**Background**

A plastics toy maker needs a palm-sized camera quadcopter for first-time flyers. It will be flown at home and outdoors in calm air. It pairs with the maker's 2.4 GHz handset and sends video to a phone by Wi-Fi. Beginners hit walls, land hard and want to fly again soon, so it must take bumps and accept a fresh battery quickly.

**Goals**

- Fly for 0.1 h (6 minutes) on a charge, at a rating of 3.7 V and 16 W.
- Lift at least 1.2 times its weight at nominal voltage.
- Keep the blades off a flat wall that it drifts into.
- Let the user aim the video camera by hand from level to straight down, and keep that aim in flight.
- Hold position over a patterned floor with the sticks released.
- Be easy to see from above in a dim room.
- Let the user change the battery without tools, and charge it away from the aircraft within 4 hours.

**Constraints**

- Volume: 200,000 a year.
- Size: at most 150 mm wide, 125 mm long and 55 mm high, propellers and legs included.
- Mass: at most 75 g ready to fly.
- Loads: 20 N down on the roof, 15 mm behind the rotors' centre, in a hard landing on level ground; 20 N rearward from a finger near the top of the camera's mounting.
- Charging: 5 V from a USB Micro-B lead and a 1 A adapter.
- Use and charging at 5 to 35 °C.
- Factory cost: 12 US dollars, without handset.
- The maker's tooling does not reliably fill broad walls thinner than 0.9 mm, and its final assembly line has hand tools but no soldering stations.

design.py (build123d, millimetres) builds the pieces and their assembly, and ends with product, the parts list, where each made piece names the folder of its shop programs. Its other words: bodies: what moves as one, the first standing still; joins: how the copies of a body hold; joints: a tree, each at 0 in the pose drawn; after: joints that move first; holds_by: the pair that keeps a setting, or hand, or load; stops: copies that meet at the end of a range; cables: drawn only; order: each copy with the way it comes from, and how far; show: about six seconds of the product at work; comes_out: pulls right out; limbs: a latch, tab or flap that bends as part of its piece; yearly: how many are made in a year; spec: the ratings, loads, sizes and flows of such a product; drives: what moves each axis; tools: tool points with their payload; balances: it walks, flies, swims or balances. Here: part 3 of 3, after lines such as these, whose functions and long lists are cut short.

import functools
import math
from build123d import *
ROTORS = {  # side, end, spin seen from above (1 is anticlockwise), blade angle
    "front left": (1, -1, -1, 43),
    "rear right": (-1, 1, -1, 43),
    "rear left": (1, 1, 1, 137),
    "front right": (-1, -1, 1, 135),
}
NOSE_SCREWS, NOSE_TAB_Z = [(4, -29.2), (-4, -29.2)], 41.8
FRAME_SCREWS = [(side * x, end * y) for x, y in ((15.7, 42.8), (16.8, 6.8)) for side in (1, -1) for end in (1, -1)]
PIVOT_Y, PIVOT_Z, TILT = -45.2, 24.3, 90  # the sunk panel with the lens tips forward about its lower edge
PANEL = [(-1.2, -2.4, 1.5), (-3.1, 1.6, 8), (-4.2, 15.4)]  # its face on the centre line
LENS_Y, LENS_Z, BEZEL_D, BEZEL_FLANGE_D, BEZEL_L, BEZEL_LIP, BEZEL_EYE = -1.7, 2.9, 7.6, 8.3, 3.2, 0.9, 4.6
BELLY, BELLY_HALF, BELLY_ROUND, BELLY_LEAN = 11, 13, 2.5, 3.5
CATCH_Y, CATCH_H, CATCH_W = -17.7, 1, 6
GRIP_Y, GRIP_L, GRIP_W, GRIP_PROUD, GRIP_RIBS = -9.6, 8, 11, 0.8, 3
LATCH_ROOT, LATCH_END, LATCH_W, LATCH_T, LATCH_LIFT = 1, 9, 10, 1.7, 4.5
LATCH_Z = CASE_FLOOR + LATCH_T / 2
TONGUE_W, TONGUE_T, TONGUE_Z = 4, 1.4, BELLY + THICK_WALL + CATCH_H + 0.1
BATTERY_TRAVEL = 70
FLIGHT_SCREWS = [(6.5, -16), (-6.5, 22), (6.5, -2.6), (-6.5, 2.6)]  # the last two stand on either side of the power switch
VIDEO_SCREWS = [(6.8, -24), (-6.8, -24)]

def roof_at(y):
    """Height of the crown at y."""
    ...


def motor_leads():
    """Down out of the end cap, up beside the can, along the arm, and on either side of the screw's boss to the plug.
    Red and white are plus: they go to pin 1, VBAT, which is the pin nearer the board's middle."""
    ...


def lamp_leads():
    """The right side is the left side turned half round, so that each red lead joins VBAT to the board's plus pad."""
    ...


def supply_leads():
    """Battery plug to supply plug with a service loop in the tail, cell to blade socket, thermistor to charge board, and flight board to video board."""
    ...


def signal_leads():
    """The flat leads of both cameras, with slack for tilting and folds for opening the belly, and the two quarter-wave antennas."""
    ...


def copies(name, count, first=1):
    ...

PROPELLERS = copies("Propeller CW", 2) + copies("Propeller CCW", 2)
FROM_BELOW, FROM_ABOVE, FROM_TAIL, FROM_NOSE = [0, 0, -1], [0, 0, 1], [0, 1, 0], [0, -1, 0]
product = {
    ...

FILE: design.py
    "limbs": [
        {"name": "battery latch", "of": "Battery latch-1", "box": [[-GRIP_W, CATCH_Y - 3, BELLY - 2], [GRIP_W, LATCH_ROOT, TONGUE_Z + TONGUE_T + 1]], "at": [0, LATCH_ROOT, LATCH_Z], "axis": [-1, 0, 0], "range": [0, LATCH_LIFT]},
    ],
    "stops": [
        {"joint": "camera tilt", "at": 0, "between": ["Head back-1", "Upper shell-1"]},
        {"joint": "camera tilt", "at": TILT, "between": ["Head back-1", "Nose cover-1"]},
        {"joint": "battery slide", "at": 0, "between": ["Battery lid-1", "Lower frame-1"]},
        {"joint": "battery latch", "at": LATCH_LIFT, "between": ["battery latch", "Battery lid-1"]},
    ],
    # The motors run 55000 rpm bare. By estimate, with its propeller each hovers at 28500 rpm and 1.2 A. After the losses in cell and leads
    # it lifts about 26 g at 36000 rpm and 1.9 A on a full cell, and 22 g at 33000 rpm on a cell at 3.7 V.
    "drives": [{"joint": name, "by": [f"Motor-{k + 1}", f"Motor rotor-{k + 1}"], "rated": 0.0008, "peak": 0.0011, "speed": 36000 * 6} for k, name in enumerate(ROTORS)],
    "tools": [{"on": "Front camera-1", "at": [0, PIVOT_Y + LENS_Y, PIVOT_Z + LENS_Z], "payload_kg": 0}],
    "balances": True,
    # Rails: VBAT, 3.7 V, 8 A at full power, from the cell by two 22 AWG PTFE leads straight to the blade socket, then its plug, two more such leads, supply plug and a 2 milliohm shunt;
    # +3V0, 40 mA, from the regulator on the flight board, for processor, radio, inertial sensor, barometer and current amplifier, all on the board;
    # +5V, 0.2 A, from the USB socket to the charger on the charge board, which feeds the blade socket's pins, reads the cell's thermistor by a third lead and lights a red lamp while it charges.
    # Motors, 1.9 A each at full power: low-side switches Q1 to Q4 with flyback diodes, slow 2.5 A fuses F1 to F4 between VBAT and pin 1, sockets J1 to J4, two leads along each arm: red or white on VBAT, blue or black on the switch.
    # A jammed motor would draw 5.4 A: the processor ramps every start, reads the shunt on PA5 through U6, and cuts all four within 0.1 s of a stall.
    # Lamp boards, 12 mA each, and 19 mA on a full cell: switch Q5, sockets J5 and J6, two leads each.
    # Video board, 0.25 A: high-side switch Q7, driven by Q6, and a serial port through 1 k resistors, socket J7, four leads.
    # Front and flow cameras: the video board, by their flat leads. Power key: input PA0 of the processor, which holds all six switches off until it is pressed.
    # Radio and video board each have a quarter-wave wire, whose far end is open. The rotors have no brakes or encoders.
    "cables": [*motor_leads(), *lamp_leads(), *supply_leads(), *signal_leads()],
    "order": [
        {"put": ["Upper shell-1"]},
        *({"put": [f"Motor-{k}", f"Motor rotor-{k}"], "from": FROM_BELOW, "travel": 25} for k in range(1, 5)),
        {"put": ["Foam pad-1"], "from": FROM_BELOW, "travel": 20},
        {"group": "flight controller", "steps": [
            {"put": ["Flight board-1"]},
            {"put": ["Power switch-1", "Switch button-1", *copies("Motor fuse", 4)], "from": FROM_ABOVE, "travel": 5},
            {"put": [*copies("Lead socket", 6), "Video socket-1", "Supply socket-1"], "from": FROM_BELOW, "travel": 6},
        ]},
        {"put": ["@flight controller"], "from": FROM_BELOW, "travel": 30},
        {"put": copies("Board screw", len(FLIGHT_SCREWS)), "from": FROM_BELOW, "travel": 25},
        {"put": copies("Light guide", 2), "from": FROM_BELOW, "travel": 22},
        {"put": copies("Lamp board", 2), "from": FROM_BELOW, "travel": 20},
        {"put": copies("Lead plug", 6), "from": FROM_BELOW, "travel": 25},
        {"group": "nose", "steps": [
            {"put": ["Nose cover-1"]},
            {"group": "head", "steps": [
                {"put": ["Head front-1"]},
                *({"put": [name], "from": FROM_TAIL, "travel": 12} for name in ("Lens bezel-1", "Lens window-1", "Front camera-1", "Foam pad-2", "Head back-1", "Head screw-1")),
                {"put": ["Friction ring-1"], "from": [1, 0, 0], "travel": 5},
                {"put": ["Friction ring-2"], "from": [-1, 0, 0], "travel": 5},
            ]},
            {"put": ["@head"], "from": FROM_TAIL, "travel": 25},
        ]},
        {"put": ["@nose"], "from": FROM_NOSE, "travel": 32},
        {"put": copies("Nose screw", len(NOSE_SCREWS)), "from": FROM_BELOW, "travel": 30},
        {"put": ["Video board-1"], "from": FROM_BELOW, "travel": 25},
        {"put": copies("Board screw", len(VIDEO_SCREWS), len(FLIGHT_SCREWS) + 1), "from": FROM_BELOW, "travel": 20},
        {"put": ["Video plug-1"], "from": FROM_BELOW, "travel": 25},
        # The belly is built up in the open, with its leads passed through the hatch; they are long enough to be plugged in with it lying beside the shell
        {"group": "belly", "steps": [
            {"put": ["Chin cover-1"]},
            {"put": ["Flow camera-1", "Battery plug-1"], "from": FROM_ABOVE, "travel": 12},
            {"put": ["Foam pad-3"], "from": FROM_ABOVE, "travel": 6},
            {"put": ["Lower frame-1"], "from": FROM_ABOVE, "travel": 15},
            {"put": copies("Chin screw", 2), "from": FROM_BELOW, "travel": 14},
        ]},
        {"put": ["Supply plug-1"], "from": FROM_TAIL, "travel": 6},
        {"put": ["@belly"], "from": FROM_BELOW, "travel": 30},
        {"put": copies("Frame screw", len(FRAME_SCREWS)), "from": FROM_BELOW, "travel": 12},
        {"put": copies("Motor foot", 4), "from": FROM_BELOW, "travel": 18},
        {"put": PROPELLERS, "from": FROM_ABOVE, "travel": 10},
        {"group": "battery module", "steps": [
            {"put": ["Battery case-1"]},
            {"put": ["Battery latch-1"], "from": FROM_ABOVE, "travel": 14},
            {"put": ["Cell bed-1"], "from": FROM_ABOVE, "travel": 12},
            {"put": ["Cell-1"], "from": FROM_ABOVE, "travel": 12},
            {"group": "charger", "steps": [
                {"put": ["Charge board-1"]},
                {"put": ["Battery socket-1", "USB socket-1"], "from": FROM_ABOVE, "travel": 6},
            ]},
            {"put": ["@charger"], "from": FROM_ABOVE, "travel": 10},
            {"put": ["Battery lid-1"], "from": FROM_ABOVE, "travel": 10},
        ]},
        {"put": ["@battery module"], "from": FROM_TAIL, "travel": BATTERY_TRAVEL},
    ],
    "show": [
        {"light": True, "seconds": 0.5},
        {"move": {name: 720 * spin for name, (_, _, spin, _) in ROTORS.items()}, "seconds": 1.5},
        {"move": {"camera tilt": TILT, **{name: 2880 * spin for name, (_, _, spin, _) in ROTORS.items()}}, "seconds": 2, "steady": True},
        {"move": {"camera tilt": 0, **{name: 5040 * spin for name, (_, _, spin, _) in ROTORS.items()}}, "seconds": 2, "steady": True},
    ],
    "spec": {
        "size": [132, 112, 48], "grams": 57, "volts": 3.7, "watts": 16, "run_hours": 0.1,
        # A finger that presses the top of the head against its level stop, and a hard landing
        "loads": [
            {"on": "Head front-1", "newtons": 20, "way": [0, 1, 0], "at": [0, PIVOT_Y + PANEL[2][0], PIVOT_Z + PANEL[2][1] - 2]},
            {"on": "Upper shell-1", "newtons": 20, "way": [0, 0, -1], "at": [0, 15, roof_at(15)]},
        ],
    },
}
